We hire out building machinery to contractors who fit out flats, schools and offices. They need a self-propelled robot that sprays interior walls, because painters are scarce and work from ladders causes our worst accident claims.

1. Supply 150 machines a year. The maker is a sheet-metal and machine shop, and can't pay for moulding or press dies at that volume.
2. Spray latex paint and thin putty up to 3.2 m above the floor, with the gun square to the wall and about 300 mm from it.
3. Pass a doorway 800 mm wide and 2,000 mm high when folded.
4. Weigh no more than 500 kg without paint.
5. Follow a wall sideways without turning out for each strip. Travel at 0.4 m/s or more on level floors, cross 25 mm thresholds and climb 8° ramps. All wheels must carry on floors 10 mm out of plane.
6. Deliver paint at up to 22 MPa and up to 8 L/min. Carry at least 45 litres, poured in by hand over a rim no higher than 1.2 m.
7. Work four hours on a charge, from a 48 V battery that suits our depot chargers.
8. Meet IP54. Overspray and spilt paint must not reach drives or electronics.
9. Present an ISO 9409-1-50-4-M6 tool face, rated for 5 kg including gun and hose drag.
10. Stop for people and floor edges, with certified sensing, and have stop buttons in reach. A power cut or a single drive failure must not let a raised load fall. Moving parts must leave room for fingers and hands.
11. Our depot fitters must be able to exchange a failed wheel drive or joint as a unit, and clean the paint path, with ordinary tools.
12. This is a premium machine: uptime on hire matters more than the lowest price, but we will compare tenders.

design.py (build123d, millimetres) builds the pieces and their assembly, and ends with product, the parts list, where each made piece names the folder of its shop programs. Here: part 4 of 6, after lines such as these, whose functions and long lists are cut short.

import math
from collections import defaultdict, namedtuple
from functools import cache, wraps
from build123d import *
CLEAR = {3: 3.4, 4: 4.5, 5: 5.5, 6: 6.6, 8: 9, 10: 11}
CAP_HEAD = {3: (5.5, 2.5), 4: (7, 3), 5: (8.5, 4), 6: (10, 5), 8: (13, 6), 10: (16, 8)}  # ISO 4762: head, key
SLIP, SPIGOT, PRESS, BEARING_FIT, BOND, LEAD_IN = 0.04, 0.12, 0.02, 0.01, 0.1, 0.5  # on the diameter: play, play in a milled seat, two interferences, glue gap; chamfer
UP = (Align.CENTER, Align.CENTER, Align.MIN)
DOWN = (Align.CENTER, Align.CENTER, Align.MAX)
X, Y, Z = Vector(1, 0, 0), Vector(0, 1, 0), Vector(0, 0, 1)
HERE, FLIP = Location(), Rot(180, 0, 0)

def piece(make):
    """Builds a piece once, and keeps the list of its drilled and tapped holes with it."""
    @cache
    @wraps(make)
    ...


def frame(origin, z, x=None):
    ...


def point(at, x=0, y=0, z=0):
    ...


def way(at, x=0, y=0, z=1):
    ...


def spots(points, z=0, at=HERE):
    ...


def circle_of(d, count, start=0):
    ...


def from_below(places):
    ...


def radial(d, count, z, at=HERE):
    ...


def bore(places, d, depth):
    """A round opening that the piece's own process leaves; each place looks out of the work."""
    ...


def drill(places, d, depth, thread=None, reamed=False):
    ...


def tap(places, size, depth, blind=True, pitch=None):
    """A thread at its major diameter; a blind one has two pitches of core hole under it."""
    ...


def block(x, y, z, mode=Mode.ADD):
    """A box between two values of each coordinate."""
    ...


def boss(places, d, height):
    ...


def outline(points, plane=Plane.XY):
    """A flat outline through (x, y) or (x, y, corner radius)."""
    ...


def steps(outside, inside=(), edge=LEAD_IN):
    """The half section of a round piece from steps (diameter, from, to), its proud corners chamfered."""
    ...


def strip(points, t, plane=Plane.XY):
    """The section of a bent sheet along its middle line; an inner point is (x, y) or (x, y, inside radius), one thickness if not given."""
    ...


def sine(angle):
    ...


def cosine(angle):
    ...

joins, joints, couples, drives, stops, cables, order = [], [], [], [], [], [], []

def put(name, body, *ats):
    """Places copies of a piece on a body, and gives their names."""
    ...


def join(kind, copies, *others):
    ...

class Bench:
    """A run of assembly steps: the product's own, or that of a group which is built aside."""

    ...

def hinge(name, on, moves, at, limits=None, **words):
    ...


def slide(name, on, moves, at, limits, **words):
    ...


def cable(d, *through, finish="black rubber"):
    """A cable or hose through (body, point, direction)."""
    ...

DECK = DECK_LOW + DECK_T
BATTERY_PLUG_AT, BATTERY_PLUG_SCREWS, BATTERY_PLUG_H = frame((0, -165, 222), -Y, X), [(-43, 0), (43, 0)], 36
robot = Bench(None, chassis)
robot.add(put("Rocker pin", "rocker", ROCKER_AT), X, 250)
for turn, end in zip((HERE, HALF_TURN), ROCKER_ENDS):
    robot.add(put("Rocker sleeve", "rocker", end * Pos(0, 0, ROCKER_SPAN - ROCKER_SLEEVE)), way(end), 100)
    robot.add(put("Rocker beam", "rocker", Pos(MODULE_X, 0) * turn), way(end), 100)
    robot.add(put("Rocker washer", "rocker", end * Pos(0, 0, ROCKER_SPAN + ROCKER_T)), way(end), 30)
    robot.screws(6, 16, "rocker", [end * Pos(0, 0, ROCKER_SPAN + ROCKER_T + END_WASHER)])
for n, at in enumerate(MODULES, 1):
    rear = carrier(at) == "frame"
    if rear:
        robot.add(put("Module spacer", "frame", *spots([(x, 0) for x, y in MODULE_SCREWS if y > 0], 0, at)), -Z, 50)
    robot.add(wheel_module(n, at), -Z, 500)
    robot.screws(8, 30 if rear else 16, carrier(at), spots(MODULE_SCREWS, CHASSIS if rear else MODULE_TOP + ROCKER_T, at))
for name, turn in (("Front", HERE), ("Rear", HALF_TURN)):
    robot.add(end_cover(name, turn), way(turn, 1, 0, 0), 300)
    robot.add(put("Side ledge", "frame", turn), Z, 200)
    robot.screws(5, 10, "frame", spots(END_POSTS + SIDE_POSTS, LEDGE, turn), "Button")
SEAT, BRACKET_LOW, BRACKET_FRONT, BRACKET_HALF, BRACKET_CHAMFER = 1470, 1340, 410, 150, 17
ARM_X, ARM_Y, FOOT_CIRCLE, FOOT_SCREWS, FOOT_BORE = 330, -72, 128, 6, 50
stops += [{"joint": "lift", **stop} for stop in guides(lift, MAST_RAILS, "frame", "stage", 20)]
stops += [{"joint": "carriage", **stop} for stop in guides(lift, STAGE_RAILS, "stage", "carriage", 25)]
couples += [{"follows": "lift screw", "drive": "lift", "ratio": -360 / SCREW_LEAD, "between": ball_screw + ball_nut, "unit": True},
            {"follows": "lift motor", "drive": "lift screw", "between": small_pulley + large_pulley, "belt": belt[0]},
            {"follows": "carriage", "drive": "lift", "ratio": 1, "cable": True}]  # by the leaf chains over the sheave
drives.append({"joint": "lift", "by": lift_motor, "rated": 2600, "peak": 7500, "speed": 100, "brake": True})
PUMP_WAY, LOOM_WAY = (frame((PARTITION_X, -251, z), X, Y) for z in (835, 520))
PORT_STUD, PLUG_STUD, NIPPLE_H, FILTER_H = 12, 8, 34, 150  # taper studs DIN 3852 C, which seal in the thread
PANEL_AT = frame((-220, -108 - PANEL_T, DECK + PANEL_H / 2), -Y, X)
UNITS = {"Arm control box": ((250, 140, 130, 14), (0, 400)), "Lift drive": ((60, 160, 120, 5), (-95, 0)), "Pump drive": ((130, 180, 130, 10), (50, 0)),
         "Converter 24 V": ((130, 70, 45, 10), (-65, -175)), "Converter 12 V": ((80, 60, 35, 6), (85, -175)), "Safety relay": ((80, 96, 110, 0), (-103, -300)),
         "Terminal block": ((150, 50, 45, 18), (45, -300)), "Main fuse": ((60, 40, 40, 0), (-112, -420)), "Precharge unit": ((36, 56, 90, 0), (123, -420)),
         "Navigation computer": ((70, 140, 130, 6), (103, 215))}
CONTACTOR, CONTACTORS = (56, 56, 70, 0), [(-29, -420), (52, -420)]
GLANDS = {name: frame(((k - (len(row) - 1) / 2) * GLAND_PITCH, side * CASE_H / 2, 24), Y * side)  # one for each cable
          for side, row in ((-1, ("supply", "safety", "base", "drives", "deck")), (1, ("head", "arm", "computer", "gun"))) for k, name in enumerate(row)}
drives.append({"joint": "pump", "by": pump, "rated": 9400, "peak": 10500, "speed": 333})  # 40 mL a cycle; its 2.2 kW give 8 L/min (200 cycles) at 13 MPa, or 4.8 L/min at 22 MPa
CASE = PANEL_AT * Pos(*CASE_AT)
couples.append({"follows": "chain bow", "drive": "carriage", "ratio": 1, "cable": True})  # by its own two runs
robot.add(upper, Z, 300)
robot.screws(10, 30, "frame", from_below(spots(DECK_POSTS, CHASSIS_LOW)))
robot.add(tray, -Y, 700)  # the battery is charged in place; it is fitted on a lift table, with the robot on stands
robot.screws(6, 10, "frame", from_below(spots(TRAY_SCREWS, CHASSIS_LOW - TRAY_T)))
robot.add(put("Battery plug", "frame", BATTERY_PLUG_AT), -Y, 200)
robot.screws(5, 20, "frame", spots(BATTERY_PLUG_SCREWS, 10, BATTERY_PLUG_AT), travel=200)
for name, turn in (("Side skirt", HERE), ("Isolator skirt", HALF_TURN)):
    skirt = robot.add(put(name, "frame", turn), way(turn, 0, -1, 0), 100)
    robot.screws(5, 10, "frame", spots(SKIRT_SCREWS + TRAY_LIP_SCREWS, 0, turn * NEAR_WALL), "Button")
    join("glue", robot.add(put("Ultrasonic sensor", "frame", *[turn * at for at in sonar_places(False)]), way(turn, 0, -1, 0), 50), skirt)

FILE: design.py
# ================================================================ arm
SHOULDER_HEIGHT, UPPER_ARM, FOREARM = 150, 550, 480
BASE_TURN, UPPER_LEAN, FOREARM_DROP, WRIST_TILT, WRIST_TURN = -25, 6, 45.5, 10, 25

# A socket takes the spigot of a hub or tube end, under radial screws. Three spring pins, unevenly spaced, clock it one way only and bear its moments without play
Socket = namedtuple("Socket", "od bore depth screws screw length tube pin pin_depth")
LARGE, SMALL = Socket(108, 96, 16, 12, 5, 12, 100, 6, 8), Socket(74, 64, 12, 6, 4, 12, 70, 5, 7)
PIN_ANGLES, TUBE_PIN = (0, 118, -118), 5
COLLAR, HUB_FLOOR, TUBE_WALL, TUBE_LAP, TUBE_COLLAR = 3, 7, 3, 30, 4
SEAT_WALL, TUBE_SEAT = 2.5, TUBE_LAP + 1  # each end of a tube is bored for its bonded spigot
HUB_TURN, HUB_SINK, HUB_SINK_D = 15, 3.2, 6  # the hub's screws stand between the pins, and in the wrist under the floor, so that a punch drives the pins through
CAST_WALL, CAP_RIM, CAP_SCREWS, CAP_EAR, CAN_FLANGE, CAN_FLOOR = 5, 9, 4, 5, 4, 7
TAIL, TAIL_BORE, TAIL_SHOULDER, TAIL_BEARING, TAIL_BEARING_W = 17, 14, 7, 26, 5  # ball bearing 6803
LINER, LINER_BORE, LINER_LIP = 12.7, 11.7, 1.5  # half-inch cable tube through the hollow shaft, which lets an XT30 plug pass
GUIDE_BEARING, GUIDE_BEARING_W = 19.05, 4  # ball bearing R1212, which centres that tube in the rotor's shaft
ENCODER_D, ENCODER_T, ENCODER_R, ENCODER_GAP, ENCODER_HUB_D, ENCODER_HUB_L = 29, 2, 11.24, 1.4, 20, 7.5  # the tracks run 0.5 over an iC-MU reader at that radius
LIP_SEAL_W, LIP_SEAL_H, LIP_SQUEEZE = 4, 3.5, 0.2
BRAKE_D, BRAKE_DISC, BOARD_CIRCLE, BOARD_D, BOARD_HOLE, BOARD_T, BOARD_GAP = 62, 46, 54, 64, 15, 1.6, 7
BOARD_PLUGS, PLUG_H = {"in": (19, 0), "out": (-19, 0), "phases": (-6.2, 25), "brake": (22, 13)}, 16
PHASE_ANGLES = (-112, -104, -96)  # where the motor's three leads leave its can
PHASE_SWEEP, BRAKE_LEAD_ANGLE, BUS_RISE, LEAD_TURN = 16, -10, 10, 7  # leads rise between the cap's ribs, and turn so far over the plugs
FOOT_D, FOOT_T = 146, 12
ELBOW_CENTRE, ELBOW_LENGTH, ELBOW_STUB, ELBOW_CAP = 55, 94, 66, 14
TOOL_LENGTH, TOOL_CIRCLE, TOOL_RECESS = 26, 50, 31.5  # ISO 9409-1-50-4-M6

Reducer = namedtuple("Reducer", "size od flange circle screw body depth out length bore shaft out_d out_circle out_screw in_d in_circle in_screw")
Motor = namedtuple("Motor", "od stack gap bore seat")


class JointSize(namedtuple("JointSize", "gear motor od stub_length stub plug brake cap flange_screw hub_screw rotor_screw board_screw")):
    """One size of arm joint. z = 0 is the reducer's seat, the output looks up and the socket along x"""
    centre = property(lambda j: CAN_FLANGE + j.stub.od / 2 + 2)
    rear = property(lambda j: -j.centre - j.stub.od / 2 - 2)
    face = property(lambda j: j.gear.out + COLLAR)
    hub_sink = property(lambda j: HUB_SINK if j.plug is SMALL else 0)
    can = property(lambda j: j.gear.body + 4)
    input_end = property(lambda j: j.gear.out + 1 - j.gear.length)
    stack_end = property(lambda j: j.input_end - 4 - j.motor.stack)
    seat_end = property(lambda j: j.input_end - j.motor.seat)
    floor = property(lambda j: j.seat_end - TAIL_SHOULDER)
    can_end = property(lambda j: j.floor - CAN_FLOOR)
    brake_end = property(lambda j: j.can_end - j.brake)
    board = property(lambda j: j.brake_end - BOARD_GAP)
    tail_end = property(lambda j: j.board + ENCODER_GAP)
    guide = property(lambda j: j.seat_end + 5)
    lead_way = property(lambda j: min(j.od / 2 - CAP_RIM - 1.5, BOARD_D / 2 + 7))
    bus_rise = property(lambda j: LEAD_TURN if j.plug is SMALL else BUS_RISE)
    marker = property(lambda j: j.board - BOARD_T - ENCODER_GAP)
    liner_end = property(lambda j: j.marker - ENCODER_HUB_L)
    liner = property(lambda j: j.gear.out + HUB_FLOOR - LINER_LIP - j.liner_end)
    socket = property(lambda j: frame((j.stub_length, 0, -j.centre), X, Z))


J32 = JointSize(Reducer(32, 145, 11, 132, 5, 115, 32.5, 25, 65.5, 36, 44, 97, 72, 5, 54, 45, 4), Motor(100, 15, 75, 62, 20), 150, 90, LARGE, LARGE, 21, 20, 25, 14, 25, 35)

J25 = JointSize(Reducer(25, 115, 9, 102, 4, 90, 27.5, 21, 55.5, 29, 35, 76, 57, 4, 42, 35.5, 3), Motor(85, 13, 63, 51, 21), 120, 75, LARGE, LARGE, 21, 15, 20, 12, 25, 35)
J17 = JointSize(Reducer(17, 84, 7, 74, 3, 64, 28.5, 20, 56.5, 19, 24, 54, 40, 3, 32, 25.5, 3), Motor(60, 10, 43, 33, 16), 88, 55, SMALL, SMALL, 11, 31, 16, 8, 20, 25)
GEAR_SCREWS, ROTOR_SCREWS, RATIO = 12, 6, 100
FOOT_HEIGHT = SHOULDER_HEIGHT - J32.face - J32.centre
ELBOW_SOCKET = frame((ELBOW_STUB, 0, -ELBOW_CENTRE), X, Z)
UPPER_TUBE = UPPER_ARM - J32.stub_length - J25.stub_length - 2 * TUBE_COLLAR
FOREARM_TUBE = FOREARM - ELBOW_STUB - J17.stub_length - 2 * TUBE_COLLAR


def socket_screws(s, at):
    return radial(s.od, s.screws, -s.depth / 2, at)


def around(d, z, angles, at=HERE):
    return [at * Rot(0, 0, a) * Pos(d / 2, 0, z) * Rot(0, 90, 0) for a in angles]


def socket_pins(s, at):
    return around(s.od, -s.pin_depth, PIN_ANGLES, at)


def drill_socket(s, at):
    wall = (s.od - s.bore) / 2 + 0.5
    drill(socket_screws(s, at), CLEAR[s.screw], wall)
    drill(socket_pins(s, at), s.pin, wall)


def cap_screws(od):
    return circle_of(od - CAP_RIM, CAP_SCREWS, 45)


def flange_screws(j):
    return circle_of(j.gear.circle, GEAR_SCREWS, 15)


def hub_screws(j):
    return circle_of(j.gear.out_circle, GEAR_SCREWS, HUB_TURN)


def tee_outside(od, front, rear, socket, s):
    """The barrel and its side socket, blended where they meet."""
    with BuildPart() as tee:
        with Locations(Pos(0, 0, rear) * Rot(0, 0, 180)):
            Cylinder(od / 2, front - rear, align=UP)
        with Locations(socket):
            Cylinder(s.od / 2, socket.position.X, align=DOWN)
        fillet([e for e in tee.edges() if e.geom_type not in (GeomType.LINE, GeomType.CIRCLE)], 1.5)
    return tee.part


def tee_inside(od, front, rear, mouth, mouth_depth, socket, s, stock=0, beyond=0):
    """The room in a housing: with stock, and running beyond its three mouths, it is the sand core."""
    hollow, back = od / 2 - CAST_WALL, od / 2 - CAP_RIM
    with BuildPart() as room:
        revolve(outline([(0, front + beyond), (mouth / 2 - stock, front + beyond), (mouth / 2 - stock, front - mouth_depth + stock), (hollow, front - mouth_depth - hollow + mouth / 2),
                         (hollow, rear + 18), (back, rear + 12), (back, rear - beyond), (0, rear - beyond)], Plane.XZ), Axis.Z)
        with Locations(socket * Pos(0, 0, beyond)):
            Cylinder(s.bore / 2 - 2, socket.position.X + beyond, align=DOWN)
    return room.part


def housing_sizes(j):
    return j.od, -CAN_FLANGE, j.rear, j.can, 3 * j.gear.screw, j.socket, j.stub


ELBOW_SIZES = LARGE.od, 0, -ELBOW_LENGTH, LARGE.bore, LARGE.depth + 1, ELBOW_SOCKET, SMALL


def finish_tee(od, front, rear, mouth, mouth_depth, socket, s):
    """Cores out a housing, bores its socket, and drills for the socket's and the cap's screws."""
    add(tee_inside(od, front, rear, mouth, mouth_depth, socket, s), mode=Mode.SUBTRACT)
    bore([socket], s.bore, s.depth + 1)
    for at, d in ((socket, s.bore), (Pos(0, 0, front), mouth)):
        with Locations(at):
            Cone(d / 2, d / 2 + LEAD_IN, LEAD_IN, align=DOWN, mode=Mode.SUBTRACT)
    drill_socket(s, socket)
    tap(from_below(spots(cap_screws(od), rear)), 3, 7)


@piece
def make_joint_housing(j):
    with BuildPart() as housing:
        add(tee_outside(j.od, -CAN_FLANGE, j.rear, j.socket, j.stub))
        finish_tee(*housing_sizes(j))
        tap(spots(flange_screws(j), -CAN_FLANGE), j.gear.screw, j.flange_screw - j.gear.flange - CAN_FLANGE + 1.5)
    return housing.part


@piece
def make_elbow():
    with BuildPart() as elbow:
        add(tee_outside(LARGE.od, 0, -ELBOW_LENGTH, ELBOW_SOCKET, SMALL))
        finish_tee(*ELBOW_SIZES)
        drill_socket(LARGE, HERE)
    return elbow.part


@piece
def make_joint_cap(od, height):
    wall = 2.5
    with BuildPart() as cap:
        Cylinder(od / 2, height, align=UP)
        fillet(cap.edges().sort_by(Axis.Z)[-1], 6)
        extrude(outline([(r * cosine(45 * k + a), r * sine(45 * k + a)) for k in range(8) for r, a in
                         ([(od / 2 - CAP_RIM - 0.5, -6), (od / 2 - CAP_RIM - 0.5, 6)] if k % 2 else [(od / 2 - wall - 1, a) for a in range(-32, 33, 8)])]), height - wall - 1, dir=Z, mode=Mode.SUBTRACT)
        bore(spots(cap_screws(od), height), 6.4, height - CAP_EAR)
        bore(spots(cap_screws(od), CAP_EAR), CLEAR[3], CAP_EAR)
    return cap.part


@piece
def make_seal_ring(j):
    g, seat = j.gear, j.gear.out - 1
    with BuildPart() as ring:
        revolve(steps([(j.od, 0, seat + LIP_SEAL_H)], [(g.od + BOND, 0, seat - 3), (g.body + 0.5, seat - 3, seat), (j.plug.od + 2 * LIP_SEAL_W, seat, seat + LIP_SEAL_H)]), Axis.Z)
    return ring.part


@piece
def make_lip_seal(shaft):
    """Its lip runs on the collar of the output hub."""
    lip, back = shaft / 2 - LIP_SQUEEZE, shaft / 2 + LIP_SEAL_W
    with BuildPart() as seal:
        revolve(outline([(back - 2.5, 0), (back, 0), (back, LIP_SEAL_H), (back - 1.2, LIP_SEAL_H), (back - 1.8, 1.2), (lip + 0.6, LIP_SEAL_H), (lip, LIP_SEAL_H - 0.7)], Plane.XZ), Axis.Z)
    return seal.part


ENCODER_SCREW = frame((ENCODER_HUB_D / 2, 0, 5.5), X)


@piece
def make_encoder_hub():
    """It carries the output's encoder ring. Its lip stops on the cable tube's end, which sets the air gap, and keeps the cores off that edge."""
    top = ENCODER_HUB_L + LINER_LIP
    with BuildPart() as hub:
        revolve(steps([(TAIL, 0, ENCODER_T), (ENCODER_HUB_D, ENCODER_T, top)], [(LINER + BOND, 0, ENCODER_HUB_L), (LINER_BORE, ENCODER_HUB_L, top)]), Axis.Z)
        tap([ENCODER_SCREW], 3, 4, blind=False)
    return hub.part


@piece
def make_reducer_housing(j):
    g = j.gear
    with BuildPart() as case:
        revolve(steps([(g.body, -g.depth, 0), (g.od, 0, g.flange), (g.body, g.flange, g.out - 1)], [(g.shaft + 0.2, -g.depth, 2), (g.out_d + 0.2, 2, g.out - 1)]), Axis.Z)
        bore(spots(flange_screws(j), g.flange), g.screw + 0.5, g.flange)
    return case.part


@piece
def make_reducer_output(j):
    g = j.gear
    with BuildPart() as disc:
        revolve(steps([(g.out_d, 2.2, g.out)], [(g.shaft + 0.2, 2.2, g.out)], 0), Axis.Z)
        tap(spots(hub_screws(j), g.out), g.out_screw, 1.5 * g.out_screw + 1)
    return disc.part


@piece
def make_reducer_input(j):
    g = j.gear
    with BuildPart() as shaft:
        revolve(steps([(g.in_d, j.input_end, -g.depth - 0.4), (g.shaft, -g.depth - 0.4, g.out + 1)], [(g.bore, j.input_end, g.out + 1)], 0), Axis.Z)
        tap(from_below(spots(circle_of(g.in_circle, ROTOR_SCREWS), j.input_end)), g.in_screw, g.in_screw + 2, blind=False)
    return shaft.part


@piece
def make_stator(j):
    m = j.motor
    with BuildPart() as stator:
        revolve(steps([(m.od - 7, -4.5, 0), (m.od - BOND, 0, m.stack), (m.od - 7, m.stack, m.stack + 4.5)], [(m.gap + 2, -4.5, 0), (m.gap, 0, m.stack), (m.gap + 2, m.stack, m.stack + 4.5)], 0), Axis.Z)
    return stator.part


@piece
def make_motor_can(j):
    g, m = j.gear, j.motor
    waist, lip = j.input_end + 2, j.floor - TAIL_BEARING_W
    with BuildPart() as can:
        revolve(steps([(m.od + 5, j.can_end, waist), (j.can - SPIGOT, waist, -CAN_FLANGE), (j.od, -CAN_FLANGE, 0)],
                      [(TAIL_BEARING - 3, j.can_end, lip), (TAIL_BEARING + SLIP, lip, j.floor), (m.od - 5, j.floor, j.stack_end), (m.od, j.stack_end, -g.depth - 1), (g.body + SLIP, -g.depth - 1, 0)]), Axis.Z)
        drill(spots(flange_screws(j)), CLEAR[g.screw], CAN_FLANGE)
        tap(from_below(spots(circle_of(BOARD_CIRCLE, 3, 60), j.can_end)), 3, CAN_FLOOR - 0.5 if j is J17 else CAN_FLOOR, blind=j is J17)
        drill(around(m.od + 5, j.floor + 3.5, PHASE_ANGLES), 3, 5.5)  # ways of the phase leads
    return can.part


def rotor_section(j, stock=0):
    """The tail is ground for its bearing and the brake's hub."""
    g, m, end = j.gear, j.motor, j.tail_end
    return steps([(TAIL + BEARING_FIT + stock, end, j.floor), (TAIL + 2.6, j.floor, j.seat_end), (m.bore - BOND, j.seat_end, j.input_end - 3), (m.bore + 4, j.input_end - 3, j.input_end + 3)],
                 [(TAIL_BORE, end, j.guide - 1), (GUIDE_BEARING - 2, j.guide - 1, j.guide), (GUIDE_BEARING + SLIP, j.guide, j.input_end), (g.in_d + SLIP, j.input_end, j.input_end + 3)])


@piece
def make_rotor_shaft(j):
    g, m = j.gear, j.motor
    with BuildPart() as shaft:
        revolve(rotor_section(j), Axis.Z)
        drill(spots(circle_of(g.in_circle, ROTOR_SCREWS), j.input_end), CLEAR[g.in_screw], m.seat)
    return shaft.part


@piece
def make_brake(height):
    with BuildPart() as brake:
        revolve(steps([(BRAKE_D, 0, height)], [(BRAKE_DISC + 1, 0, height / 2), (TAIL + 1, height / 2, height)]), Axis.Z)
        bore(spots(circle_of(BOARD_CIRCLE, 3, 60), height), CLEAR[3], height)
    return brake.part


@piece
def make_output_hub(j):
    g, s = j.gear, j.plug
    top, floor = j.face + s.depth, g.out + HUB_FLOOR
    pocket = g.out_circle + CAP_HEAD[g.out_screw][0] + 1.5 if j is not J25 else s.bore - 18
    with BuildPart() as hub:
        revolve(steps([(s.od, g.out - 0.7, j.face), (s.bore - SPIGOT, j.face, top)],
                      [(g.out_d + SLIP, g.out - 0.7, g.out), (g.shaft + 2, g.out, g.out + 1.5), (LINER + BOND, g.out + 1.5, floor - LINER_LIP), (LINER_BORE, floor - LINER_LIP, floor), (pocket, floor, top)]), Axis.Z)
        drill(spots(hub_screws(j), floor), CLEAR[g.out_screw], HUB_FLOOR)
        tap(radial(s.bore, s.screws, j.face + s.depth / 2), s.screw, (s.bore - pocket) / 2 + 0.3, blind=False)
        drill(around(s.bore, j.face + s.pin_depth, PIN_ANGLES), s.pin, (s.bore - pocket) / 2 + 0.3)
        if j.hub_sink:
            bore(spots(hub_screws(j), floor), HUB_SINK_D, j.hub_sink)
    return hub.part


def tube_pin(d):
    return around(d, -TUBE_COLLAR - TUBE_LAP / 2, [0])[0]


@piece
def make_arm_tube(s, length, twist):
    """A pin at each end clocks the bonded tube ends, so that the joints' axes are parallel."""
    with BuildPart() as tube:
        Cylinder(s.tube / 2, length, align=UP)
        Cylinder(s.tube / 2 - TUBE_WALL, length, align=UP, mode=Mode.SUBTRACT)
        for end in (FLIP, Pos(0, 0, length)):
            bore([end], s.tube - 2 * SEAT_WALL, TUBE_SEAT)
            with Locations(end):
                Cone(s.tube / 2 - SEAT_WALL, s.tube / 2 - SEAT_WALL + LEAD_IN, LEAD_IN, align=DOWN, mode=Mode.SUBTRACT)
        drill(around(s.tube, TUBE_LAP / 2, [0]) + around(s.tube, length - TUBE_LAP / 2, [twist]), TUBE_PIN, SEAT_WALL + 0.3)
    return tube.part


@piece
def make_tube_end(s):
    """z = 0 lies on the socket's face; the spigot looks up."""
    inner, low = s.bore - 16, -TUBE_COLLAR - TUBE_LAP
    with BuildPart() as end:
        revolve(steps([(s.tube - 2 * SEAT_WALL - BOND, low, -TUBE_COLLAR), (s.od, -TUBE_COLLAR, 0), (s.bore - SPIGOT, 0, s.depth)], [(s.tube - 2 * TUBE_WALL - 6, low, -TUBE_COLLAR - 2), (inner, -TUBE_COLLAR - 2, s.depth)]), Axis.Z)
        tap(radial(s.bore, s.screws, s.depth / 2), s.screw, 8.3, blind=False)
        drill(around(s.bore, s.pin_depth, PIN_ANGLES), s.pin, 8.3)
        drill([tube_pin(s.tube - 2 * SEAT_WALL)], TUBE_PIN, 3.8)
    return end.part


@piece
def make_arm_foot():
    seat = FOOT_HEIGHT - LARGE.depth - 1
    with BuildPart() as foot:
        revolve(steps([(FOOT_D, 0, FOOT_T), (LARGE.od, FOOT_T, FOOT_HEIGHT)], [(FOOT_BORE, 0, FOOT_T), (LARGE.bore - 4, FOOT_T, seat), (LARGE.bore, seat, FOOT_HEIGHT)]), Axis.Z)
        drill(spots(circle_of(FOOT_CIRCLE, FOOT_SCREWS), FOOT_T), CLEAR[8], FOOT_T)
        drill_socket(LARGE, Pos(0, 0, FOOT_HEIGHT))
    return foot.part


@piece
def make_tool_flange():
    seat = SMALL.depth + 1
    with BuildPart() as flange:
        revolve(steps([(SMALL.od, 0, TOOL_LENGTH - 6), (63, TOOL_LENGTH - 6, TOOL_LENGTH)], [(SMALL.bore, 0, seat), (20, seat, TOOL_LENGTH - 6), (TOOL_RECESS, TOOL_LENGTH - 6, TOOL_LENGTH)]), Axis.Z)
        tap(spots(circle_of(TOOL_CIRCLE, 4, 45), TOOL_LENGTH), 6, TOOL_LENGTH - seat, blind=False)
        drill([Pos(TOOL_CIRCLE / 2, 0, TOOL_LENGTH)], 6, TOOL_LENGTH - seat, reamed=True)
        drill_socket(SMALL, FLIP)
    return flange.part


@piece
def make_joint_board():
    with BuildPart() as board:
        Cylinder(BOARD_D / 2, BOARD_T, align=UP)
        bore([Pos(0, 0, BOARD_T)], BOARD_HOLE, BOARD_T)
        bore(spots(circle_of(BOARD_CIRCLE, 3, 60), BOARD_T), 3.2, BOARD_T)
    return board.part


# The sleeve is shut from the arm's foot to the tool flange. Each link's bag is a bent tube of two panels, sewn along the inside of the bend and zipped along the back.
# At a joint one bag's cuff lies on the seal ring, and the next bag's elastic hem laps over it and turns on it. The folds keep their shape
# A row is a section of the cloth's inner face: (x and z of the seam, x and z of the zip, y from, y to, fullness of the back, depth of the folds).
CLOTH, PINCH, TIE_W, TIE_T, ZIP_W, ZIP_SINK, ZIP_RISE, HEM_LAP = 1.5, 0.2, 4.8, 1.3, 8, 0.5, (0.25, 1.2), 9
Bag = namedtuple("Bag", "rows twist tie")  # tie: z and radius of the cable tie that holds it on its link


def band(z, r, folds=0):
    """A round row about z."""
    return r, z, -r, z, -r, r, 2, folds


def hem(x, z, r, seam=1):
    """A round row about a joint's axis, which lies along x at that z."""
    return x, z + seam * r, x, z - seam * r, -r, r, 2, 0


def lap(j, x, z):
    """The first two rows of a bag: its hem over the cuff that ends at x on that joint."""
    return [hem(x + along, z, j.od / 2 + CLOTH) for along in (HEM_LAP, 0)]


WRIST_CUFF, UPPER_CUFF = J17.face - 0.5, J25.centre + J25.face - 0.5
GATHER, GATHER_R = (39, 45), 38.5
WRIST_LAP = lap(J17, J17.stub_length + J17.face - WRIST_CUFF, -J17.centre)
BASE_BAG = Bag([*lap(J32, J32.stub_length + J32.face + J32.centre - UPPER_CUFF, -J32.centre),
                (89, 16.5, 86, -138, -78, 79, 2.05, 1), (85.5, 16.5, 73, -143, -80, 84, 2.4, 4), (83, 16.5, 52, -148, -84, 92, 3.1, 7), (81, 16.5, 18, -151, -89, 100, 3.8, 10), (79.5, 16.5, -27, -148, -90, 106, 3.7, 12),
                (78.2, 16.6, -62, -143, -88, 110, 2.9, 13), (77.1, 17, -79, -134, -88, 110, 2.5, 13), (76.2, 17.6, -86, -105, -87, 107, 2.3, 13), (75.6, 18.3, -88, -65, -86, 102, 2.3, 12), (75.2, 19.1, -84, -28, -83, 92, 2.2, 9),
                (75, 19.9, -79, 0, -79, 81, 2.1, 4), band(21, 75), band(28, 75), band(42, 79, 3), band(62, 81, 5), band(80, 81), band(86, 81)], 1.2, (22, 75))
WRIST_BAG = Bag([*WRIST_LAP, (53.5, 2.5, 51.5, -93, -46, 46, 2, 0), (52, 2.5, 49, -105, -48, 47, 2.1, 1), (50.5, 2.5, 43, -115, -50, 49, 2.4, 3), (49.2, 2.5, 27, -119, -53, 51, 3.2, 6), (48, 2.5, 0, -122, -55, 52, 3.5, 9),
                 (46.9, 2.6, -29, -119, -57, 53, 3, 10), (45.9, 3, -47, -111, -58, 53, 2.5, 10), (45.1, 3.6, -54, -82, -58, 53, 2.5, 10), (44.5, 4.3, -57, -45, -55, 51, 2.6, 9), (44.1, 5.2, -53, -15, -50, 48, 2.4, 5),
                 band(6.5, 44), band(WRIST_CUFF, 44)], 1.3, (7.5, 44))
HAND_BAG = Bag([*WRIST_LAP, (53.5, 2.5, 52, -93, -46, 46, 2, 0), (52, 2.5, 50, -110, -50, 50, 2.1, 1), (50.5, 2.5, 43, -128, -56, 56, 2.3, 4), (49.2, 2.5, 24, -139, -61, 61, 2.5, 8), (48, 2.5, -8, -142, -64, 64, 2.6, 11),
                (46.9, 2.6, -42, -134, -65, 65, 2.6, 13), (45.9, 3, -67, -113, -65, 65, 2.5, 13), (45.1, 3.6, -76, -78, -63, 63, 2.5, 12), (44.5, 4.3, -70, -43, -59, 59, 2.6, 10), (44.1, 5.2, -57, -15, -52, 52, 2.4, 5),
                band(6.5, 44), band(14, 44), band(32, 44), band(GATHER[0] - 1, GATHER_R), band(GATHER[1] + 2, GATHER_R)], 1.3, (7.5, 44))
UPPER_BAG = Bag([hem(UPPER_CUFF, 0, 74.9), hem(73, 0, 75), (70.5, 75.2, 56, -80, -78, 78, 2.1, 2), (68.3, 75.8, 20, -87, -83, 83, 2.2, 4), (66.3, 77, -30, -87, -86, 86, 2.3, 6), (64.8, 78.6, -71, -81, -87, 87, 2.4, 7),
                 (63.7, 80.5, -87, -62, -87, 87, 3.1, 7), (63, 83, -93, -15, -87, 87, 4.4, 6), (62.5, 87, -90, 38, -80, 80, 4.2, 6), (62, 94, -80, 80, -66, 66, 2.8, 6), (58, 110, -61, 110, -58, 58, 2.2, 3), band(132, 50), band(142, 50),
                 (56, 180, -56, 180, -58, 52, 2, 7), (60, 240, -62, 240, -60, 53, 2, 11), (60, 300, -64, 300, -62, 58, 2, 14), (60, 360, -64, 360, -68, 60, 2, 14), (61, 420, -66, 420, -72, 60, 2, 12),
                 (62, 460, -70, 468, -76, 62, 2.4, 8), (62.5, 477, -79, 505, -76, 65, 3.2, 6), (63, 482, -84, 552, -76, 70, 4.2, 7), (63.7, 484.5, -81, 597, -74, 72, 3.3, 9), (64.8, 486.4, -68, 620, -72, 74, 2.6, 11),
                 (66.3, 488, -28, 632, -70, 74, 2.5, 11), (68.3, 489.2, 20, 634, -68, 72, 2.4, 9), (70.5, 489.8, 56, 622, -64, 66, 2.2, 4), hem(73, UPPER_ARM, 60, -1), hem(UPPER_CUFF, UPPER_ARM, 60, -1)], 1.4, (133, 50))
FOREARM_BAG = Bag([*lap(J25, ELBOW_CENTRE + J25.face + J25.centre - UPPER_CUFF, 0), (52, 61.6, 42, -72, -64, 64, 2.1, 3), (49.5, 62, 8, -82, -66, 66, 2.3, 8), (47.3, 63, -32, -76, -66, 66, 2.4, 11), (45.7, 64.5, -56, -60, -65, 65, 2.5, 11),
                   (44.7, 66.5, -63, -25, -65, 64, 3.4, 10), (44, 69, -64, 15, -61, 60, 3.6, 8), (43.5, 75, -58, 56, -50, 54, 2.8, 6), (43, 95, -46, 95, -44, 53, 2.2, 7), (41, 150, -42, 150, -39, 54, 2, 9),
                   (40, 205, -40, 205, -37, 53, 2, 10), (40, 255, -40, 255, -37, 55, 2, 10), (40, 305, -40, 305, -37, 55, 2, 9), (40, 350, -40, 350, -38, 55, 2, 8), (42, 390, -42, 390, -41, 53, 2, 5),
                   band(413, 44), band(FOREARM - WRIST_LAP[1][0], 44)], 1.3, None)
BAGS = {"Base": BASE_BAG, "Upper arm": UPPER_BAG, "Forearm": FOREARM_BAG, "Wrist": WRIST_BAG, "Hand": HAND_BAG}


def cloth_row(bag, s):
    """The section s rows along a bag: its seam, its zip and its other sizes."""
    s = min(max(s, 0), len(bag.rows) - 1)
    k = min(int(s), len(bag.rows) - 2)
    t, near = s - k, [bag.rows[min(max(i, 0), len(bag.rows) - 1)] for i in range(k - 1, k + 3)]
    slope = lambda p, q: 2 * p * q / (p + q) if p * q > 0 else 0
    x0, z0, x1, z1, *sizes = (b + (c - b) * t * t * (3 - 2 * t) + t * (1 - t) * ((1 - t) * slope(b - a or c - b, c - b) - t * slope(c - b, d - c or c - b)) for a, b, c, d in zip(*near))
    return Vector(x0, 0, z0), Vector(x1, 0, z1), *sizes


def cloth_line(bag, s, side):
    """Points of a panel's inner face, from just before the seam to just beyond the zip. The folds die out on the inside of a bend."""
    seam, back, y0, y1, full, deep = cloth_row(bag, s)
    runs = [(b - a).length for a, b in zip(cloth_row(bag, s - 0.5)[:2], cloth_row(bag, s + 0.5))]
    half, turn, line = (seam - back) / 2, bag.twist * s, []
    for angle in (side * math.pi * k / 32 for k in range(-1, 34)):
        u, v = math.cos(angle), math.sin(angle)
        n = 2 if u > 0 else full
        spoke = (half * u + Y * v * abs(y1 if v > 0 else y0)) * (abs(u) ** n + abs(v) ** n) ** (-1 / n)
        fold = 0.6 * math.sin(3 * angle + 0.6 * turn + 0.7 * math.sin(turn)) ** 4 + 0.4 * math.sin(4.5 * angle - 0.5 * turn + 1) ** 4
        slack = min(1, 4 * v * v) * min(1, 0.8 * ((1 + u) * runs[0] + (1 - u) * runs[1]) / max(runs))
        line.append(back + half + spoke + spoke.normalized() * (deep * fold * slack - PINCH))
    return line


def cloth_sections(bag, side):
    """The inner and the outer points of each section of a panel."""
    count = 2 * len(bag.rows) - 1
    grid = [cloth_line(bag, i / 2, side) for i in range(count)]
    for i, row in enumerate(grid):
        outer = []
        for k in range(1, 34):
            faces = [(row[k + 1] - row[k - 1]).cross(grid[n + 1][k] - grid[n][k]).normalized() * side for n in (i - 1, i) if 0 <= n < count - 1]
            normal = faces[0] + faces[1] if len(faces) > 1 else row[k] - (row[1] + row[33]) / 2
            normal = Vector(normal.X, normal.Y * (1 < k < 33), normal.Z).normalized()
            outer.append(row[k] + normal * (CLOTH / max(normal.dot(faces[0]), 0.9)))
        yield row[1:34], outer


def cloth_edge(points):
    return Edge.make_spline(points, parameters=list(range(len(points))))


@piece
def make_sleeve_panel(name, side):
    edges = [map(cloth_edge, section) for section in cloth_sections(BAGS[name], side)]
    with BuildPart() as panel:
        add(Solid.make_loft([Wire([a, Edge.make_line(a @ 1, b @ 1), b, Edge.make_line(b @ 0, a @ 0)]) for a, b in edges], ruled=True))
    return panel.part


@piece
def make_sleeve_zip(name):
    """It is sewn over the back edges of both panels, and lies flat under hems and ties."""
    under, over = [], []
    for i, (inner, outer) in enumerate(cloth_sections(BAGS[name], 1)):
        out = (outer[-1] - inner[-1]) / CLOTH
        under.append(outer[-1] - out * ZIP_SINK)
        over.append(outer[-1] + out * ZIP_RISE[cloth_row(BAGS[name], i / 2)[-1] > 0])
    with BuildPart() as zipper:
        extrude(outline([(p.X, p.Z) for p in under + over[::-1]], Plane.XZ), ZIP_W / 2, both=True)
    return zipper.part


@piece
def make_sleeve_tie(name):
    z, radius = BAGS[name].tie
    inner = radius - PINCH + CLOTH
    with BuildPart() as tie:
        revolve(steps([(2 * (inner + TIE_T), z, z + TIE_W)], [(2 * inner, z, z + TIE_W)], 0), Axis.Z)
        block((-3.5, 3.5), (inner + 0.5, inner + 5), (z, z + TIE_W))  # head
    return tie.part


def arm_joint(name, j, at, output, body, output_body, limits, speed, rated, peak):
    """Builds one joint on its bench: the housing stands at `at`, the output is clocked as `output`."""
    g, m, n, rotor = j.gear, j.motor, j.gear.size, name + " rotor"
    out, back = way(at), -way(at)
    on = lambda z: at * Pos(0, 0, z)
    rearward = lambda z: on(z) * FLIP
    flexspline, generator = put(f"Reducer {n} output", output_body, output), put(f"Reducer {n} input", rotor, at)
    case = put(f"Reducer {n} housing", body, at)
    bench = Bench(name, case + flexspline + generator)
    shaft = put(f"Rotor shaft {n}", rotor, at)
    spindle = Bench(rotor, shaft)
    guide = spindle.add(put("Guide bearing inner ring", output_body, on(j.guide)) + put("Guide bearing outer ring", rotor, on(j.guide)), out)
    bench.add(spindle, back)
    bench.screws(g.in_screw, j.rotor_screw, rotor, from_below(spots(circle_of(g.in_circle, ROTOR_SCREWS), j.seat_end, at)))
    magnets = bench.add(put(f"Rotor {n}", rotor, rearward(j.input_end - 3)), back)
    inner = put("Tail bearing inner ring", rotor, rearward(j.floor))
    outer = put("Tail bearing outer ring", body, rearward(j.floor))
    bench.add(inner + outer, back)
    can = put(f"Motor can {n}", body, at)
    motor = Bench(name + " motor can", can)
    stator = motor.add(put(f"Stator {n}", body, on(j.stack_end)), out)
    bench.add(motor, back)
    kind = "Wrist brake" if j is J17 else "Arm brake"
    disc = put(kind + " disc", rotor, rearward(j.can_end - 0.3))
    bench.add(put(kind, body, rearward(j.can_end)) + disc, back)
    ring = bench.add(put("Motor encoder ring", rotor, on(j.tail_end)), back)
    posts = circle_of(BOARD_CIRCLE, 3, 60)
    bench.add(put("Board spacer", body, *spots(posts, j.board, at)), back)
    bench.add(put("Joint board", body, rearward(j.board)), back)
    bench.screws(3, j.board_screw, body, from_below(spots(posts, j.board - BOARD_T, at)))
    bench.add(put(f"Joint housing {n}", body, at), back)
    bench.screws(g.screw, j.flange_screw, body, spots(flange_screws(j), g.flange, at))
    seal = bench.add(put(f"Seal ring {n}", body, at), out)
    hub = bench.add(put(f"Output hub {n}", output_body, output), out)
    bench.screws(g.out_screw, j.hub_screw, output_body, spots(hub_screws(j), g.out + HUB_FLOOR - j.hub_sink, output))
    lip = bench.add(put(f"Lip seal {j.plug.od}", body, on(g.out - 1)), out)
    liner = bench.add(put(f"Cable tube {n}", output_body, on(j.liner_end)), back)
    collar = put("Encoder hub", output_body, rearward(j.marker))
    encoder = Bench(name + " encoder", collar)
    marker = encoder.add(put("Output encoder ring", output_body, rearward(j.marker)), out)
    bench.add(encoder, back)
    grub = rearward(j.marker) * ENCODER_SCREW * Pos(0, 0, (LINER - ENCODER_HUB_D) / 2)
    bench.add(put("Set screw M3x4", output_body, grub), [way(grub) * 6, back * 100])
    bench.add(put(f"Joint cap {n}", body, rearward(j.rear)), back)
    bench.screws(3, 10, body, from_below(spots(cap_screws(j.od), j.rear - CAP_EAR, at)), travel=40)
    join("glue", magnets + ring + guide[1:], shaft)
    join("glue", stator, can)
    join("glue", liner, hub, guide[:1])
    join("glue", marker, collar)
    join("press", shaft, inner, disc)
    join("glue", outer, can)
    join("glue", seal, case, lip)
    parent, child = (output_body, body) if j is J32 else (body, output_body)
    hinge(name, parent, child, at * FLIP if j is J32 else at, limits)
    hinge(rotor, body, rotor, at)
    couples.append({"follows": rotor, "drive": name, "ratio": -RATIO, "between": generator + flexspline, "unit": True})
    drives.append({"joint": name, "by": stator + magnets, "rated": rated, "peak": peak, "speed": speed, "brake": True})
    return bench, seal


def plug_into(socket, j):
    return socket * FLIP * Pos(0, 0, -j.face)


def housing_at(j, centre, output, socket):
    return frame(centre + output * j.centre, output, socket)


REACH = Vector(cosine(BASE_TURN), sine(BASE_TURN), 0)
ACROSS = Z.cross(REACH)
UPPER = Z * cosine(UPPER_LEAN) + REACH * sine(UPPER_LEAN)
FORE = REACH * cosine(FOREARM_DROP) - Z * sine(FOREARM_DROP)
HANG = REACH * sine(WRIST_TILT) - Z * cosine(WRIST_TILT)
AIM = HANG.cross(ACROSS) * cosine(WRIST_TURN) + ACROSS * sine(WRIST_TURN)
WRIST_STEP = J17.centre + J17.face + J17.stub_length
FOOT_AT = Pos(ARM_X, ARM_Y, SEAT)
C1 = point(FOOT_AT, z=SHOULDER_HEIGHT)
C2 = C1 + ACROSS * (J32.stub_length + J32.face + J32.centre)
C3 = C2 + UPPER * UPPER_ARM
C_ELBOW = C3 - ACROSS * (J25.centre + J25.face + ELBOW_CENTRE)
C4 = C_ELBOW + FORE * FOREARM
C5 = C4 - ACROSS * WRIST_STEP
C6 = C5 + HANG * WRIST_STEP
AT1, AT2, AT3 = housing_at(J32, C1, -Z, ACROSS), housing_at(J32, C2, -ACROSS, UPPER), housing_at(J25, C3, -ACROSS, -UPPER)
AT4, AT5, AT6 = housing_at(J17, C4, -ACROSS, -FORE), housing_at(J17, C5, HANG, ACROSS), housing_at(J17, C6, AIM, -HANG)
ELBOW_AT = frame(C_ELBOW + ACROSS * ELBOW_CENTRE, ACROSS, FORE)
TOOL_AT = frame(point(AT6, z=J17.face), AIM, Z - AIM * AIM.Z)  # x is the gun's top
ELBOW_BENT = 90 - UPPER_LEAN + FOREARM_DROP


def centred(half, now=0):
    return [-half - now, half - now]


def arm_tube(name, s, body, start, end):
    tube = put(name + " tube", body, start * Pos(0, 0, TUBE_COLLAR))
    bench = Bench(name + " tube", tube)
    for socket in (start, end):
        join("glue", bench.add(put(name + " tube end", body, socket * FLIP), -way(socket)), tube)
        pin = socket * FLIP * tube_pin(s.tube)
        join("press", bench.add(put("Spring pin 5x6", body, pin), way(pin), 15), tube)
    return bench, tube


def close_socket(bench, s, body, socket, owner):
    for at in socket_pins(s, socket):
        join("press", bench.add(put(f"Spring pin {s.pin}x{s.length}", body, at), way(at), 15), [owner])
    bench.screws(s.screw, s.length, body, socket_screws(s, socket))


def sleeve(name, body, at, holder):
    """Two panels and their zip, shut round a link; a cable tie clamps them on the holder."""
    left, zipper, right = (robot.add(put(f"{name} sleeve {part}", body, at), way(at, 0, side, 0), 200) for part, side in (("left", 1), ("zip", -1), ("right", -1)))
    join("sew", left, zipper, right)
    join("sew", right, zipper)
    if holder:
        tie = put(f"{name} sleeve tie", body, at)
        robot.steps.append({"put": tie, "in_place": "tied"})
        join("tie", tie, left, right)
        join("clamp", left + right, holder)


# The ranges are the joints' own; within them the controller keeps the arm clear of itself and of the body
FOOT_SOCKET = FOOT_AT * Pos(0, 0, FOOT_HEIGHT)
arm, seal1 = arm_joint("J1", J32, AT1, plug_into(FOOT_SOCKET, J32), "shoulder", "carriage", centred(175, BASE_TURN), 100, 178, 433)
j2, _ = arm_joint("J2", J32, AT2, plug_into(AT1 * J32.socket, J32), "upper arm", "shoulder", centred(175, UPPER_LEAN), 100, 178, 433)
j3, _ = arm_joint("J3", J25, AT3, plug_into(ELBOW_AT, J25), "upper arm", "forearm", centred(160, -ELBOW_BENT), 150, 87, 204)
j4, seal4 = arm_joint("J4", J17, AT4, plug_into(AT5 * J17.socket, J17), "forearm", "wrist 1", centred(175), 180, 31, 70)
j5, seal5 = arm_joint("J5", J17, AT5, plug_into(AT6 * J17.socket, J17), "wrist 1", "wrist 2", centred(175), 180, 31, 70)
j6, seal6 = arm_joint("J6", J17, AT6, plug_into(TOOL_AT * FLIP, J17), "wrist 2", "tool", centred(175), 180, 31, 70)
upper_bench, upper_tube = arm_tube("Upper arm", LARGE, "upper arm", AT2 * J32.socket, AT3 * J25.socket)
fore_bench, _ = arm_tube("Forearm", SMALL, "forearm", ELBOW_AT * ELBOW_SOCKET, AT4 * J17.socket)
elbow = Bench("elbow", put("Elbow", "forearm", ELBOW_AT))
elbow.add(put("Elbow cap", "forearm", ELBOW_AT * Pos(0, 0, -ELBOW_LENGTH) * FLIP), -ACROSS)
elbow.screws(3, 10, "forearm", from_below(spots(cap_screws(LARGE.od), -ELBOW_LENGTH - CAP_EAR, ELBOW_AT)), travel=40)

for link, towards, size, socket, body, owner in (
        (j2, ACROSS, LARGE, AT1 * J32.socket, "shoulder", "Joint housing 32-1"), (upper_bench, UPPER, LARGE, AT2 * J32.socket, "upper arm", "Joint housing 32-2"),
        (j3, UPPER, LARGE, AT3 * J25.socket, "upper arm", "Joint housing 25-1"), (elbow, -ACROSS, LARGE, ELBOW_AT, "forearm", "Elbow-1"),
        (fore_bench, FORE, SMALL, ELBOW_AT * ELBOW_SOCKET, "forearm", "Elbow-1"), (j4, FORE, SMALL, AT4 * J17.socket, "forearm", "Joint housing 17-1"),
        (j5, -ACROSS, SMALL, AT5 * J17.socket, "wrist 1", "Joint housing 17-2"), (j6, HANG, SMALL, AT6 * J17.socket, "wrist 2", "Joint housing 17-3"),
        (put("Tool flange", "tool", TOOL_AT), AIM, SMALL, TOOL_AT * FLIP, "tool", "Tool flange-1")):
    arm.add(link, towards, 300)
    close_socket(arm, size, body, socket, owner)
SLEEVES = [("Upper arm", "upper arm", frame(C2, UPPER, -ACROSS), upper_tube), ("Base", "shoulder", AT1, seal1), ("Forearm", "forearm", frame(C_ELBOW, FORE, ACROSS), None),
           ("Wrist", "forearm", AT4, seal4), ("Wrist", "wrist 1", AT5, seal5), ("Hand", "wrist 2", AT6, seal6)]


# ================================================================ gun: z runs from the tool flange's socket to the tip, x is up
ADAPTER_END, SHROUD_T, SHROUD_FRONT, SHROUD_TOP, SHROUD_LOW, SHROUD_HALF, SHROUD_CHAMFER = 72, 1.5, 236, 58, -80, 45, 34
GUN_D, GUN_FLANGE, GUN_END, SOLENOID_D, SOLENOID_L, GUN_BORE, INLET_Z, TIP_Z = 38, 8, 218, 50, 70, 10, 190, 292
SEAT_STUD, NOSE_L, SEAL_BORE, SEAL_CORD, DOWEL_L = 12, 30, 7.5, 1.5, 12
GUN_PILOT, GUN_MOUTH, MOUTH_ANGLE = 9, 12, 20  # a cone at the bore's mouth leads the O-ring in
# Stem and seat have one diameter, so the paint doesn't load the shut needle. It pushes the open one back with 84 N at 22 MPa, against a spring of 105 N.
# The coil's 15 W drive 1 T through the armature across the whole lift, which pulls 150 N
STEM_D, BALL_D, NEEDLE_LIFT, ARMATURE_D, ARMATURE_L = 2.2, 4, 1.2, 22, 30
ADAPTER_BORE, ADAPTER_SINK, ADAPTER_SINK_D, LEAD_WAY, SOLENOID_PILOT = 20, 7, 11, 48, 6
SOLENOID_START = ADAPTER_END + SHROUD_T
GUN_START = SOLENOID_START + SOLENOID_L
ARMATURE_START = GUN_START - ARMATURE_L - 8
BALL_Z = GUN_END - SEAT_STUD - math.sqrt(BALL_D ** 2 - STEM_D ** 2) / 2
ADAPTER_SCREWS, GUN_SCREWS = circle_of(TOOL_CIRCLE, 4, 45), circle_of(57, 4)
INLET_AT = frame((-GUN_D / 2, 0, INLET_Z), -X, Z)
SWIVEL_L, SEAL_Z = 62, GUN_START + NOSE_L - 6
EARTH_STUD_AT = frame((SHROUD_TOP, -30, ADAPTER_END + 14), X)
PLUG_BOX_AT, PLUG_BOX, PLUG_BOX_SCREWS = frame((SHROUD_LOW + (SHROUD_CHAMFER + SHROUD_T) / 2, 0, ADAPTER_END + (SHROUD_CHAMFER + SHROUD_T) / 2), -X - Z, Z - X) * Pos(0, 0, SHROUD_T / 2), (48, 56, 18), [(0, -20), (0, 20)]


@piece
def make_gun_adapter():
    with BuildPart() as adapter:
        revolve(steps([(TOOL_RECESS - SLIP, TOOL_LENGTH - 4, TOOL_LENGTH), (70, TOOL_LENGTH, ADAPTER_END)], [(ADAPTER_BORE, TOOL_LENGTH - 4, ADAPTER_END)]), Axis.Z)
        drill(spots(ADAPTER_SCREWS, ADAPTER_END), CLEAR[6], ADAPTER_END - TOOL_LENGTH)
        bore(spots(ADAPTER_SCREWS, ADAPTER_END), ADAPTER_SINK_D, ADAPTER_SINK)
        tap(spots(GUN_SCREWS, ADAPTER_END), 5, 12)
        drill([frame((-35, 0, LEAD_WAY), -X)], 8, 26)  # way of the valve's lead
        drill([Pos(TOOL_CIRCLE / 2, 0, TOOL_LENGTH) * FLIP], 6, DOWEL_L / 2 + 1, reamed=True)
        with Locations((TOOL_CIRCLE / 2, 0, TOOL_LENGTH + DOWEL_L / 2 + 1)):
            Cone(3, 0, 2.1, align=UP, mode=Mode.SUBTRACT)  # the drill's point
    return adapter.part


@piece
def make_shroud_back():
    h = SHROUD_T / 2
    top, low, back = SHROUD_TOP - h, SHROUD_LOW + h, ADAPTER_END + h
    with BuildPart() as shroud:
        extrude(strip([(top, SHROUD_FRONT), (top, back), (low + SHROUD_CHAMFER, back), (low, back + SHROUD_CHAMFER), (low, back + SHROUD_CHAMFER + 30)], SHROUD_T, Plane.XZ), SHROUD_HALF - SHROUD_T, both=True)
        bore(spots(GUN_SCREWS, SOLENOID_START), CLEAR[5], SHROUD_T)
        bore([Pos(0, 0, SOLENOID_START)], ADAPTER_BORE + 0.3, SHROUD_T)
        bore([EARTH_STUD_AT], CLEAR[6], SHROUD_T)
        bore(spots(PLUG_BOX_SCREWS, 0, PLUG_BOX_AT), CLEAR[3], SHROUD_T)
    return shroud.part


@piece
def make_plug_box():
    with BuildPart() as box:
        Box(*PLUG_BOX, align=UP)
        fillet(box.edges().group_by(Axis.Z)[-1] + box.edges().filter_by(Axis.Z), 4)
        tap(from_below(spots(PLUG_BOX_SCREWS)), 3, 8)
    return box.part


@piece
def make_shroud_side():
    with BuildPart() as side:
        extrude(outline([(SHROUD_TOP, SHROUD_FRONT), (SHROUD_TOP, ADAPTER_END, 4), (SHROUD_LOW + SHROUD_CHAMFER, ADAPTER_END, 4), (SHROUD_LOW, ADAPTER_END + SHROUD_CHAMFER, 4), (SHROUD_LOW, SHROUD_FRONT, 2)], Plane.XZ), SHROUD_T / 2, both=True)
    return side.part


def gun_blank():
    mouth = outline([(0, GUN_START), (GUN_MOUTH / 2, GUN_START), (0, GUN_START + GUN_MOUTH / 2 / math.tan(math.radians(MOUTH_ANGLE)))], Plane.XZ)
    return steps([(70, GUN_START, GUN_START + GUN_FLANGE), (GUN_D, GUN_START + GUN_FLANGE, GUN_END)], [(GUN_PILOT, GUN_START, GUN_END)]) - mouth


@piece
def make_gun_body():
    with BuildPart() as gun:
        revolve(gun_blank(), Axis.Z)
        drill([Pos(0, 0, GUN_START) * FLIP], GUN_BORE, GUN_END - GUN_START, reamed=True)
        drill(spots(GUN_SCREWS, GUN_START + GUN_FLANGE), CLEAR[5], GUN_FLANGE)
        tap([Pos(0, 0, GUN_END)], 12, SEAT_STUD + 1)
        tap([INLET_AT], 14, PORT_STUD + 1, pitch=1.5)
    return gun.part


@piece
def make_valve_solenoid():
    """Four screws clamp it between the adapter and the gun's body. Its spring and the stem's packing are inside."""
    nose = GUN_BORE - SLIP
    with BuildPart() as solenoid:
        revolve(steps([(ADAPTER_BORE - BOND, SOLENOID_START - SOLENOID_PILOT, SOLENOID_START), (SOLENOID_D, SOLENOID_START, GUN_START),
                       (nose, GUN_START, SEAL_Z - 1), (SEAL_BORE, SEAL_Z - 1, SEAL_Z + 1), (nose, SEAL_Z + 1, GUN_START + NOSE_L)], edge=0), Axis.Z)
        bore([Pos(0, 0, ARMATURE_START - NEEDLE_LIFT) * FLIP], ARMATURE_D + 0.1, ARMATURE_L + 2 * NEEDLE_LIFT)
        bore([Pos(0, 0, GUN_START + NOSE_L)], STEM_D + SLIP, GUN_START + NOSE_L - ARMATURE_START)
    return solenoid.part


@piece
def make_valve_seal():
    """The gun's bore squeezes it by a sixth."""
    with BuildPart() as seal:
        Torus((SEAL_BORE + SEAL_CORD) / 2, SEAL_CORD / 2)
    return seal.part


@piece
def make_valve_needle():
    with BuildPart() as needle:
        revolve(steps([(ARMATURE_D, ARMATURE_START, ARMATURE_START + ARMATURE_L), (STEM_D, ARMATURE_START + ARMATURE_L, BALL_Z)], edge=0), Axis.Z)
        with Locations((0, 0, BALL_Z)):
            Sphere(BALL_D / 2)
    return needle.part


@piece
def make_valve_seat():
    """Carbide seat in a diffuser with the guard's thread, 7/8-14 UNF."""
    with BuildPart() as seat:
        revolve(steps([(12, -SEAT_STUD, 0), (26, 0, 5), (22.2, 5, 17)], [(STEM_D, -SEAT_STUD, 17)], 0), Axis.Z)
    return seat.part


@piece
def make_tip_guard():
    length = TIP_Z - GUN_END
    tip = length - 20
    with BuildPart() as guard:
        revolve(steps([(30, 7, 22), (22, 22, tip)], [(22.2, 7, 17), (2.5, 17, tip - 3), (1.1, tip - 3, tip)], 0), Axis.Z)
        for k in (-1, 1):
            extrude(outline([(k * 7, tip - 6), (k * 11, tip - 8), (k * 22, length), (k * 18, length)], Plane.XZ), 12, both=True)  # wings
        boss([frame((0, 9, tip - 8), Y)], 9, 14)
        block((-14, 14), (23, 28), (tip - 12, tip - 4))  # handle of the reversible tip
    return guard.part


@piece
def make_swivel_stem():
    with BuildPart() as stem:
        revolve(steps([(14, -PORT_STUD, 0), (19, 0, 14), (12, 14, 34)], [(6, -PORT_STUD, 34)], 0), Axis.Z)
    return stem.part


@piece
def make_swivel_body():
    with BuildPart() as swivel:
        revolve(steps([(22, 14.1, 46), (18, 46, SWIVEL_L)], [(12.1, 14.1, 34.1), (6, 34.1, SWIVEL_L)], 0), Axis.Z)
    return swivel.part


robot.add(put("Arm foot", "carriage", FOOT_AT), Z, 300)
robot.screws(8, 20, "carriage", spots(circle_of(FOOT_CIRCLE, FOOT_SCREWS), FOOT_T, FOOT_AT))
robot.add(arm, Z, 200)
close_socket(robot, LARGE, "carriage", FOOT_SOCKET, "Arm foot-1")
gun_body = put("Gun body", "tool", TOOL_AT)
gun = Bench("gun", gun_body)
valve = put("Valve solenoid", "tool", TOOL_AT) + put("Valve needle", "needle", TOOL_AT)
gun.add(valve + put("Valve seal", "tool", TOOL_AT * Pos(0, 0, SEAL_Z)), -AIM, 150)
valve_seat = gun.add(put("Valve seat", "tool", TOOL_AT * Pos(0, 0, GUN_END)), AIM, 50)
shroud_back = put("Shroud back", "tool", TOOL_AT)
shroud = Bench("shroud", shroud_back)
for k in (-1, 1):
    join("weld", shroud.add(put("Shroud side", "tool", TOOL_AT * Pos(0, k * (SHROUD_HALF - SHROUD_T / 2))), way(TOOL_AT, 0, k, 0), 50), shroud_back)
shroud.screws(6, 16, "tool", [TOOL_AT * EARTH_STUD_AT * Pos(0, 0, -SHROUD_T) * FLIP], travel=20, then=[AIM * 200])
shroud.add(put("Lock nut M6", "tool", TOOL_AT * EARTH_STUD_AT), way(TOOL_AT * EARTH_STUD_AT), 30)
shroud.add(put("Plug box", "tool", TOOL_AT * PLUG_BOX_AT), way(TOOL_AT * PLUG_BOX_AT), 50)
shroud.screws(3, 8, "tool", from_below(spots(PLUG_BOX_SCREWS, -SHROUD_T, TOOL_AT * PLUG_BOX_AT)), travel=20, then=[AIM * 200])
gun_adapter = put("Gun adapter", "tool", TOOL_AT)
adapter = Bench("adapter", gun_adapter)
join("press", adapter.add(put("Tool dowel", "tool", TOOL_AT * Pos(TOOL_CIRCLE / 2, 0, TOOL_LENGTH - DOWEL_L / 2)), -AIM, 30), gun_adapter)
robot.add(adapter, AIM, 250)
robot.screws(6, 50, "tool", spots(ADAPTER_SCREWS, ADAPTER_END - ADAPTER_SINK, TOOL_AT))
for copies in (shroud, gun):
    robot.add(copies, AIM, 250)
robot.screws(5, 90, "tool", spots(GUN_SCREWS, GUN_START + GUN_FLANGE, TOOL_AT), travel=200)
robot.add(put("Tip guard", "tool", TOOL_AT * Pos(0, 0, GUN_END)), AIM, 80)
INLET = TOOL_AT * INLET_AT
robot.add(put("Inlet swivel stem", "tool", INLET) + put("Inlet swivel body", "swivel", INLET), way(INLET), 100)
hinge("inlet swivel", "tool", "swivel", INLET)
slide("gun valve", "tool", "needle", TOOL_AT * Pos(0, 0, GUN_END) * FLIP, [0, NEEDLE_LIFT])
stops += [{"joint": "gun valve", "at": 0, "between": valve[1:] + valve_seat}, {"joint": "gun valve", "at": NEEDLE_LIFT, "between": valve}]
drives.append({"joint": "gun valve", "by": valve, "rated": 150, "peak": 200, "speed": 100})
for bag in SLEEVES:
    sleeve(*bag)
join("sew", ["Forearm sleeve left-1"], ["Wrist sleeve left-1"])  # the right panels only lap, so that both bags open


# ================================================================ cables and hoses
# Rails   48 V, 150 A: battery with its own fuse and isolator > plug > main fuse > two contactors in series > distribution block. Its ways: arm control
#         box 40 A, pump drive 60 A, lift drive 30 A, each wheel drive 30 A. The converters hang before the contactors on a 15 A fuse; each pole of the
#         main switch turns one on. The charging socket reaches the battery through a 35 A fuse. The arm control box limits the arm's bus to 20 A.
#         The precharge unit lies across the second contactor: the safety relay closes it with the first, which fills the drives' links at 22 A at most,
#         and closes the second 1 s later. The isolator, in the far skirt, makes all of this dead.
#         24 V, 15 A: controller, safety relay, coils of contactors and precharge unit, lamps, beacon, fans, and limit, floor, tilt, level and pressure sensors.
#         24 V for the valves, 2 A: from the controller through two contacts of the safety relay in series, to the shut-off valve and back to the two valve outputs.
#         12 V, 5 A: navigation computer, scanners, range sensors, display, radio.
# Drives  Each wheel drive runs the travel motor, its brake and the steering motor of one module (4 x 2.5 mm2 and encoder pairs, 9 thick).
#         The lift drive runs the lift motor (4 x 4 mm2) and the brakes on motor and screw, each through a contact of the safety relay; it shuts both when
#         their two encoders disagree, as when the belt breaks. The pump drive runs the pump (4 x 10 mm2). Each joint board runs its own motor
#         (11 A, 27 A peak), brake and two encoders, on a bus of 48 V and CAN from the arm control box that passes through the hollow shafts.
# Stop    The console's stop button, the cabinet's four in series and the well's safety edge lie in the safety relay's inputs. By a lead to each it takes the torque off the lift drive and the
#         four wheel drives, stops the arm control box and the pump drive, and opens the lift's brake circuits, within 30 ms. It drops both contactors and
#         the precharge unit, and cuts the valves' rail: the gun's spring shuts the needle, the prime valve falls open and lets the pressure back into the
#         hopper, and the shut-off valve closes the hopper, so that filter and pump can be opened.
#         The scanners' field and fault outputs and the six floor sensors lie in its inputs too. A person in the field, a blinded scanner or a floor's edge
#         takes the torque off the wheel drives and shuts their brakes, without computer or controller. A held blue button lets the robot be driven clear.
# Signals The navigation computer maps the room and plans the paths; scanners, radio and arm control box reach it by Ethernet, the controller by RS-485.
#         The controller reads limit switches, range, floor, tilt, level and pressure sensors and console, and switches the valves, lamps and fans.
#         On a floor that slopes more than 3 degrees the robot travels only with the lift down and the arm drawn in, and at 0.2 m/s.
# Ties, edge trim on the cable ways, and the unions and clips with which the small hoses sit on their stubs aren't drawn
LOOM_Y, LOOM_DROP, BASE_LOOM, HEAD_LOOM, DECK_LOOM = LOOM_WAY.position.Y, 26, 328, 1590, DECK + 8
DECK_WAY = Vector(-250, -225, 0)
HEAVY_DROP, LOW_DROP, DRIVE_SLANT = 52, 38, 50  # room for the wide bends of the power leads
DROPS = {**dict.fromkeys(("Terminal block", "Pump drive", "Lift drive", "Arm control box"), HEAVY_DROP), "Main fuse": LOW_DROP}
RED, ORANGE, YELLOW, GREY_CABLE, CLEAR_HOSE = "#b02020 plastic", "#e07018 plastic", "#e0c020 plastic", "#77797c plastic", "#9aa0a0 plastic"


def stations_of(stations):
    """Points with their bodies: a body's name holds for the points after it."""
    body, line = "frame", []
    for station in stations:
        if isinstance(station, str):
            body = station
        elif not line or (Vector(station) - line[-1][1]).length > 1:
            line.append((body, Vector(station)))
    return line


def reverse(stations):
    return [item for station in stations_of(stations)[::-1] for item in station]


def wire(d, *stations, finish="black rubber"):
    """A cable in straight runs and bends of four diameters."""
    line = stations_of(stations)
    through = [(*line[0], line[1][1] - line[0][1])]
    for k, ((_, a), (body, b), (_, c)) in enumerate(zip(line, line[1:], line[2:])):
        r = min(4 * d, (0.48 if k else 0.95) * (b - a).length, (0.48 if k < len(line) - 3 else 0.95) * (c - b).length)
        through += [(body, b - (b - a).normalized() * r, b - a), (body, b + (c - b).normalized() * r, c - b)]
    cable(d, *through, (*line[-1], line[-1][1] - line[-2][1]), finish=finish)


def hanging(d, *stations):
    """A hose or lead that hangs free, in a smooth curve."""
    line = stations_of(stations)
    runs = [(b - a).normalized() for (_, a), (_, b) in zip(line, line[1:])]
    cable(d, *[(body, p, u + v) for (body, p), u, v in zip(line, runs[:1] + runs, runs + runs[-1:])])


def leaving(size, at, lane, drop):
    """From a panel unit's plug down, and out to the loom in front of the panel."""
    plug = point(PANEL_AT * Pos(*at), lane, 4 - size[1] / 2, size[2] / 2)
    return [plug, plug - Z * drop, Vector(plug.X, LOOM_Y, plug.Z - drop)]


def unit(name, lane=0):
    return leaving(*UNITS[name], lane, DROPS.get(name, LOOM_DROP))


def contactor(k, lane=0):
    return leaving(CONTACTOR, CONTACTORS[k], lane, LOW_DROP)


def gland(name, beyond=0):
    """From the controller board's edge through a gland of its case. The cores that fan out to the board's plugs aren't drawn"""
    inside, outside = (point(CASE * GLANDS[name], z=z) for z in (-24, 38))
    return [inside, outside, Vector(outside.X, LOOM_Y - beyond, outside.Z)]


def to_base(start, lane):
    """On from the loom, through the deck and into the base."""
    way_down = DECK_WAY + X * lane
    return start + [(way_down.X, LOOM_Y, DECK + 30), way_down + Z * (DECK - 20), way_down + Z * BASE_LOOM]


FUSE_LEAD, PLUS_WAY = unit("Main fuse", -8)[:2], DECK_WAY - X * 60
for pole, finish, start in ((-18, RED, FUSE_LEAD + [PLUS_WAY + Z * z for z in (FUSE_LEAD[1].Z, BASE_LOOM)]), (18, "black rubber", to_base(unit("Terminal block", -30), -45))):  # 35 mm2
    wire(12, *start, (-150, -165, BASE_LOOM), (pole, -192, BASE_LOOM), point(BATTERY_PLUG_AT, pole, BATTERY_PLUG_H / 2, 27), finish=finish)
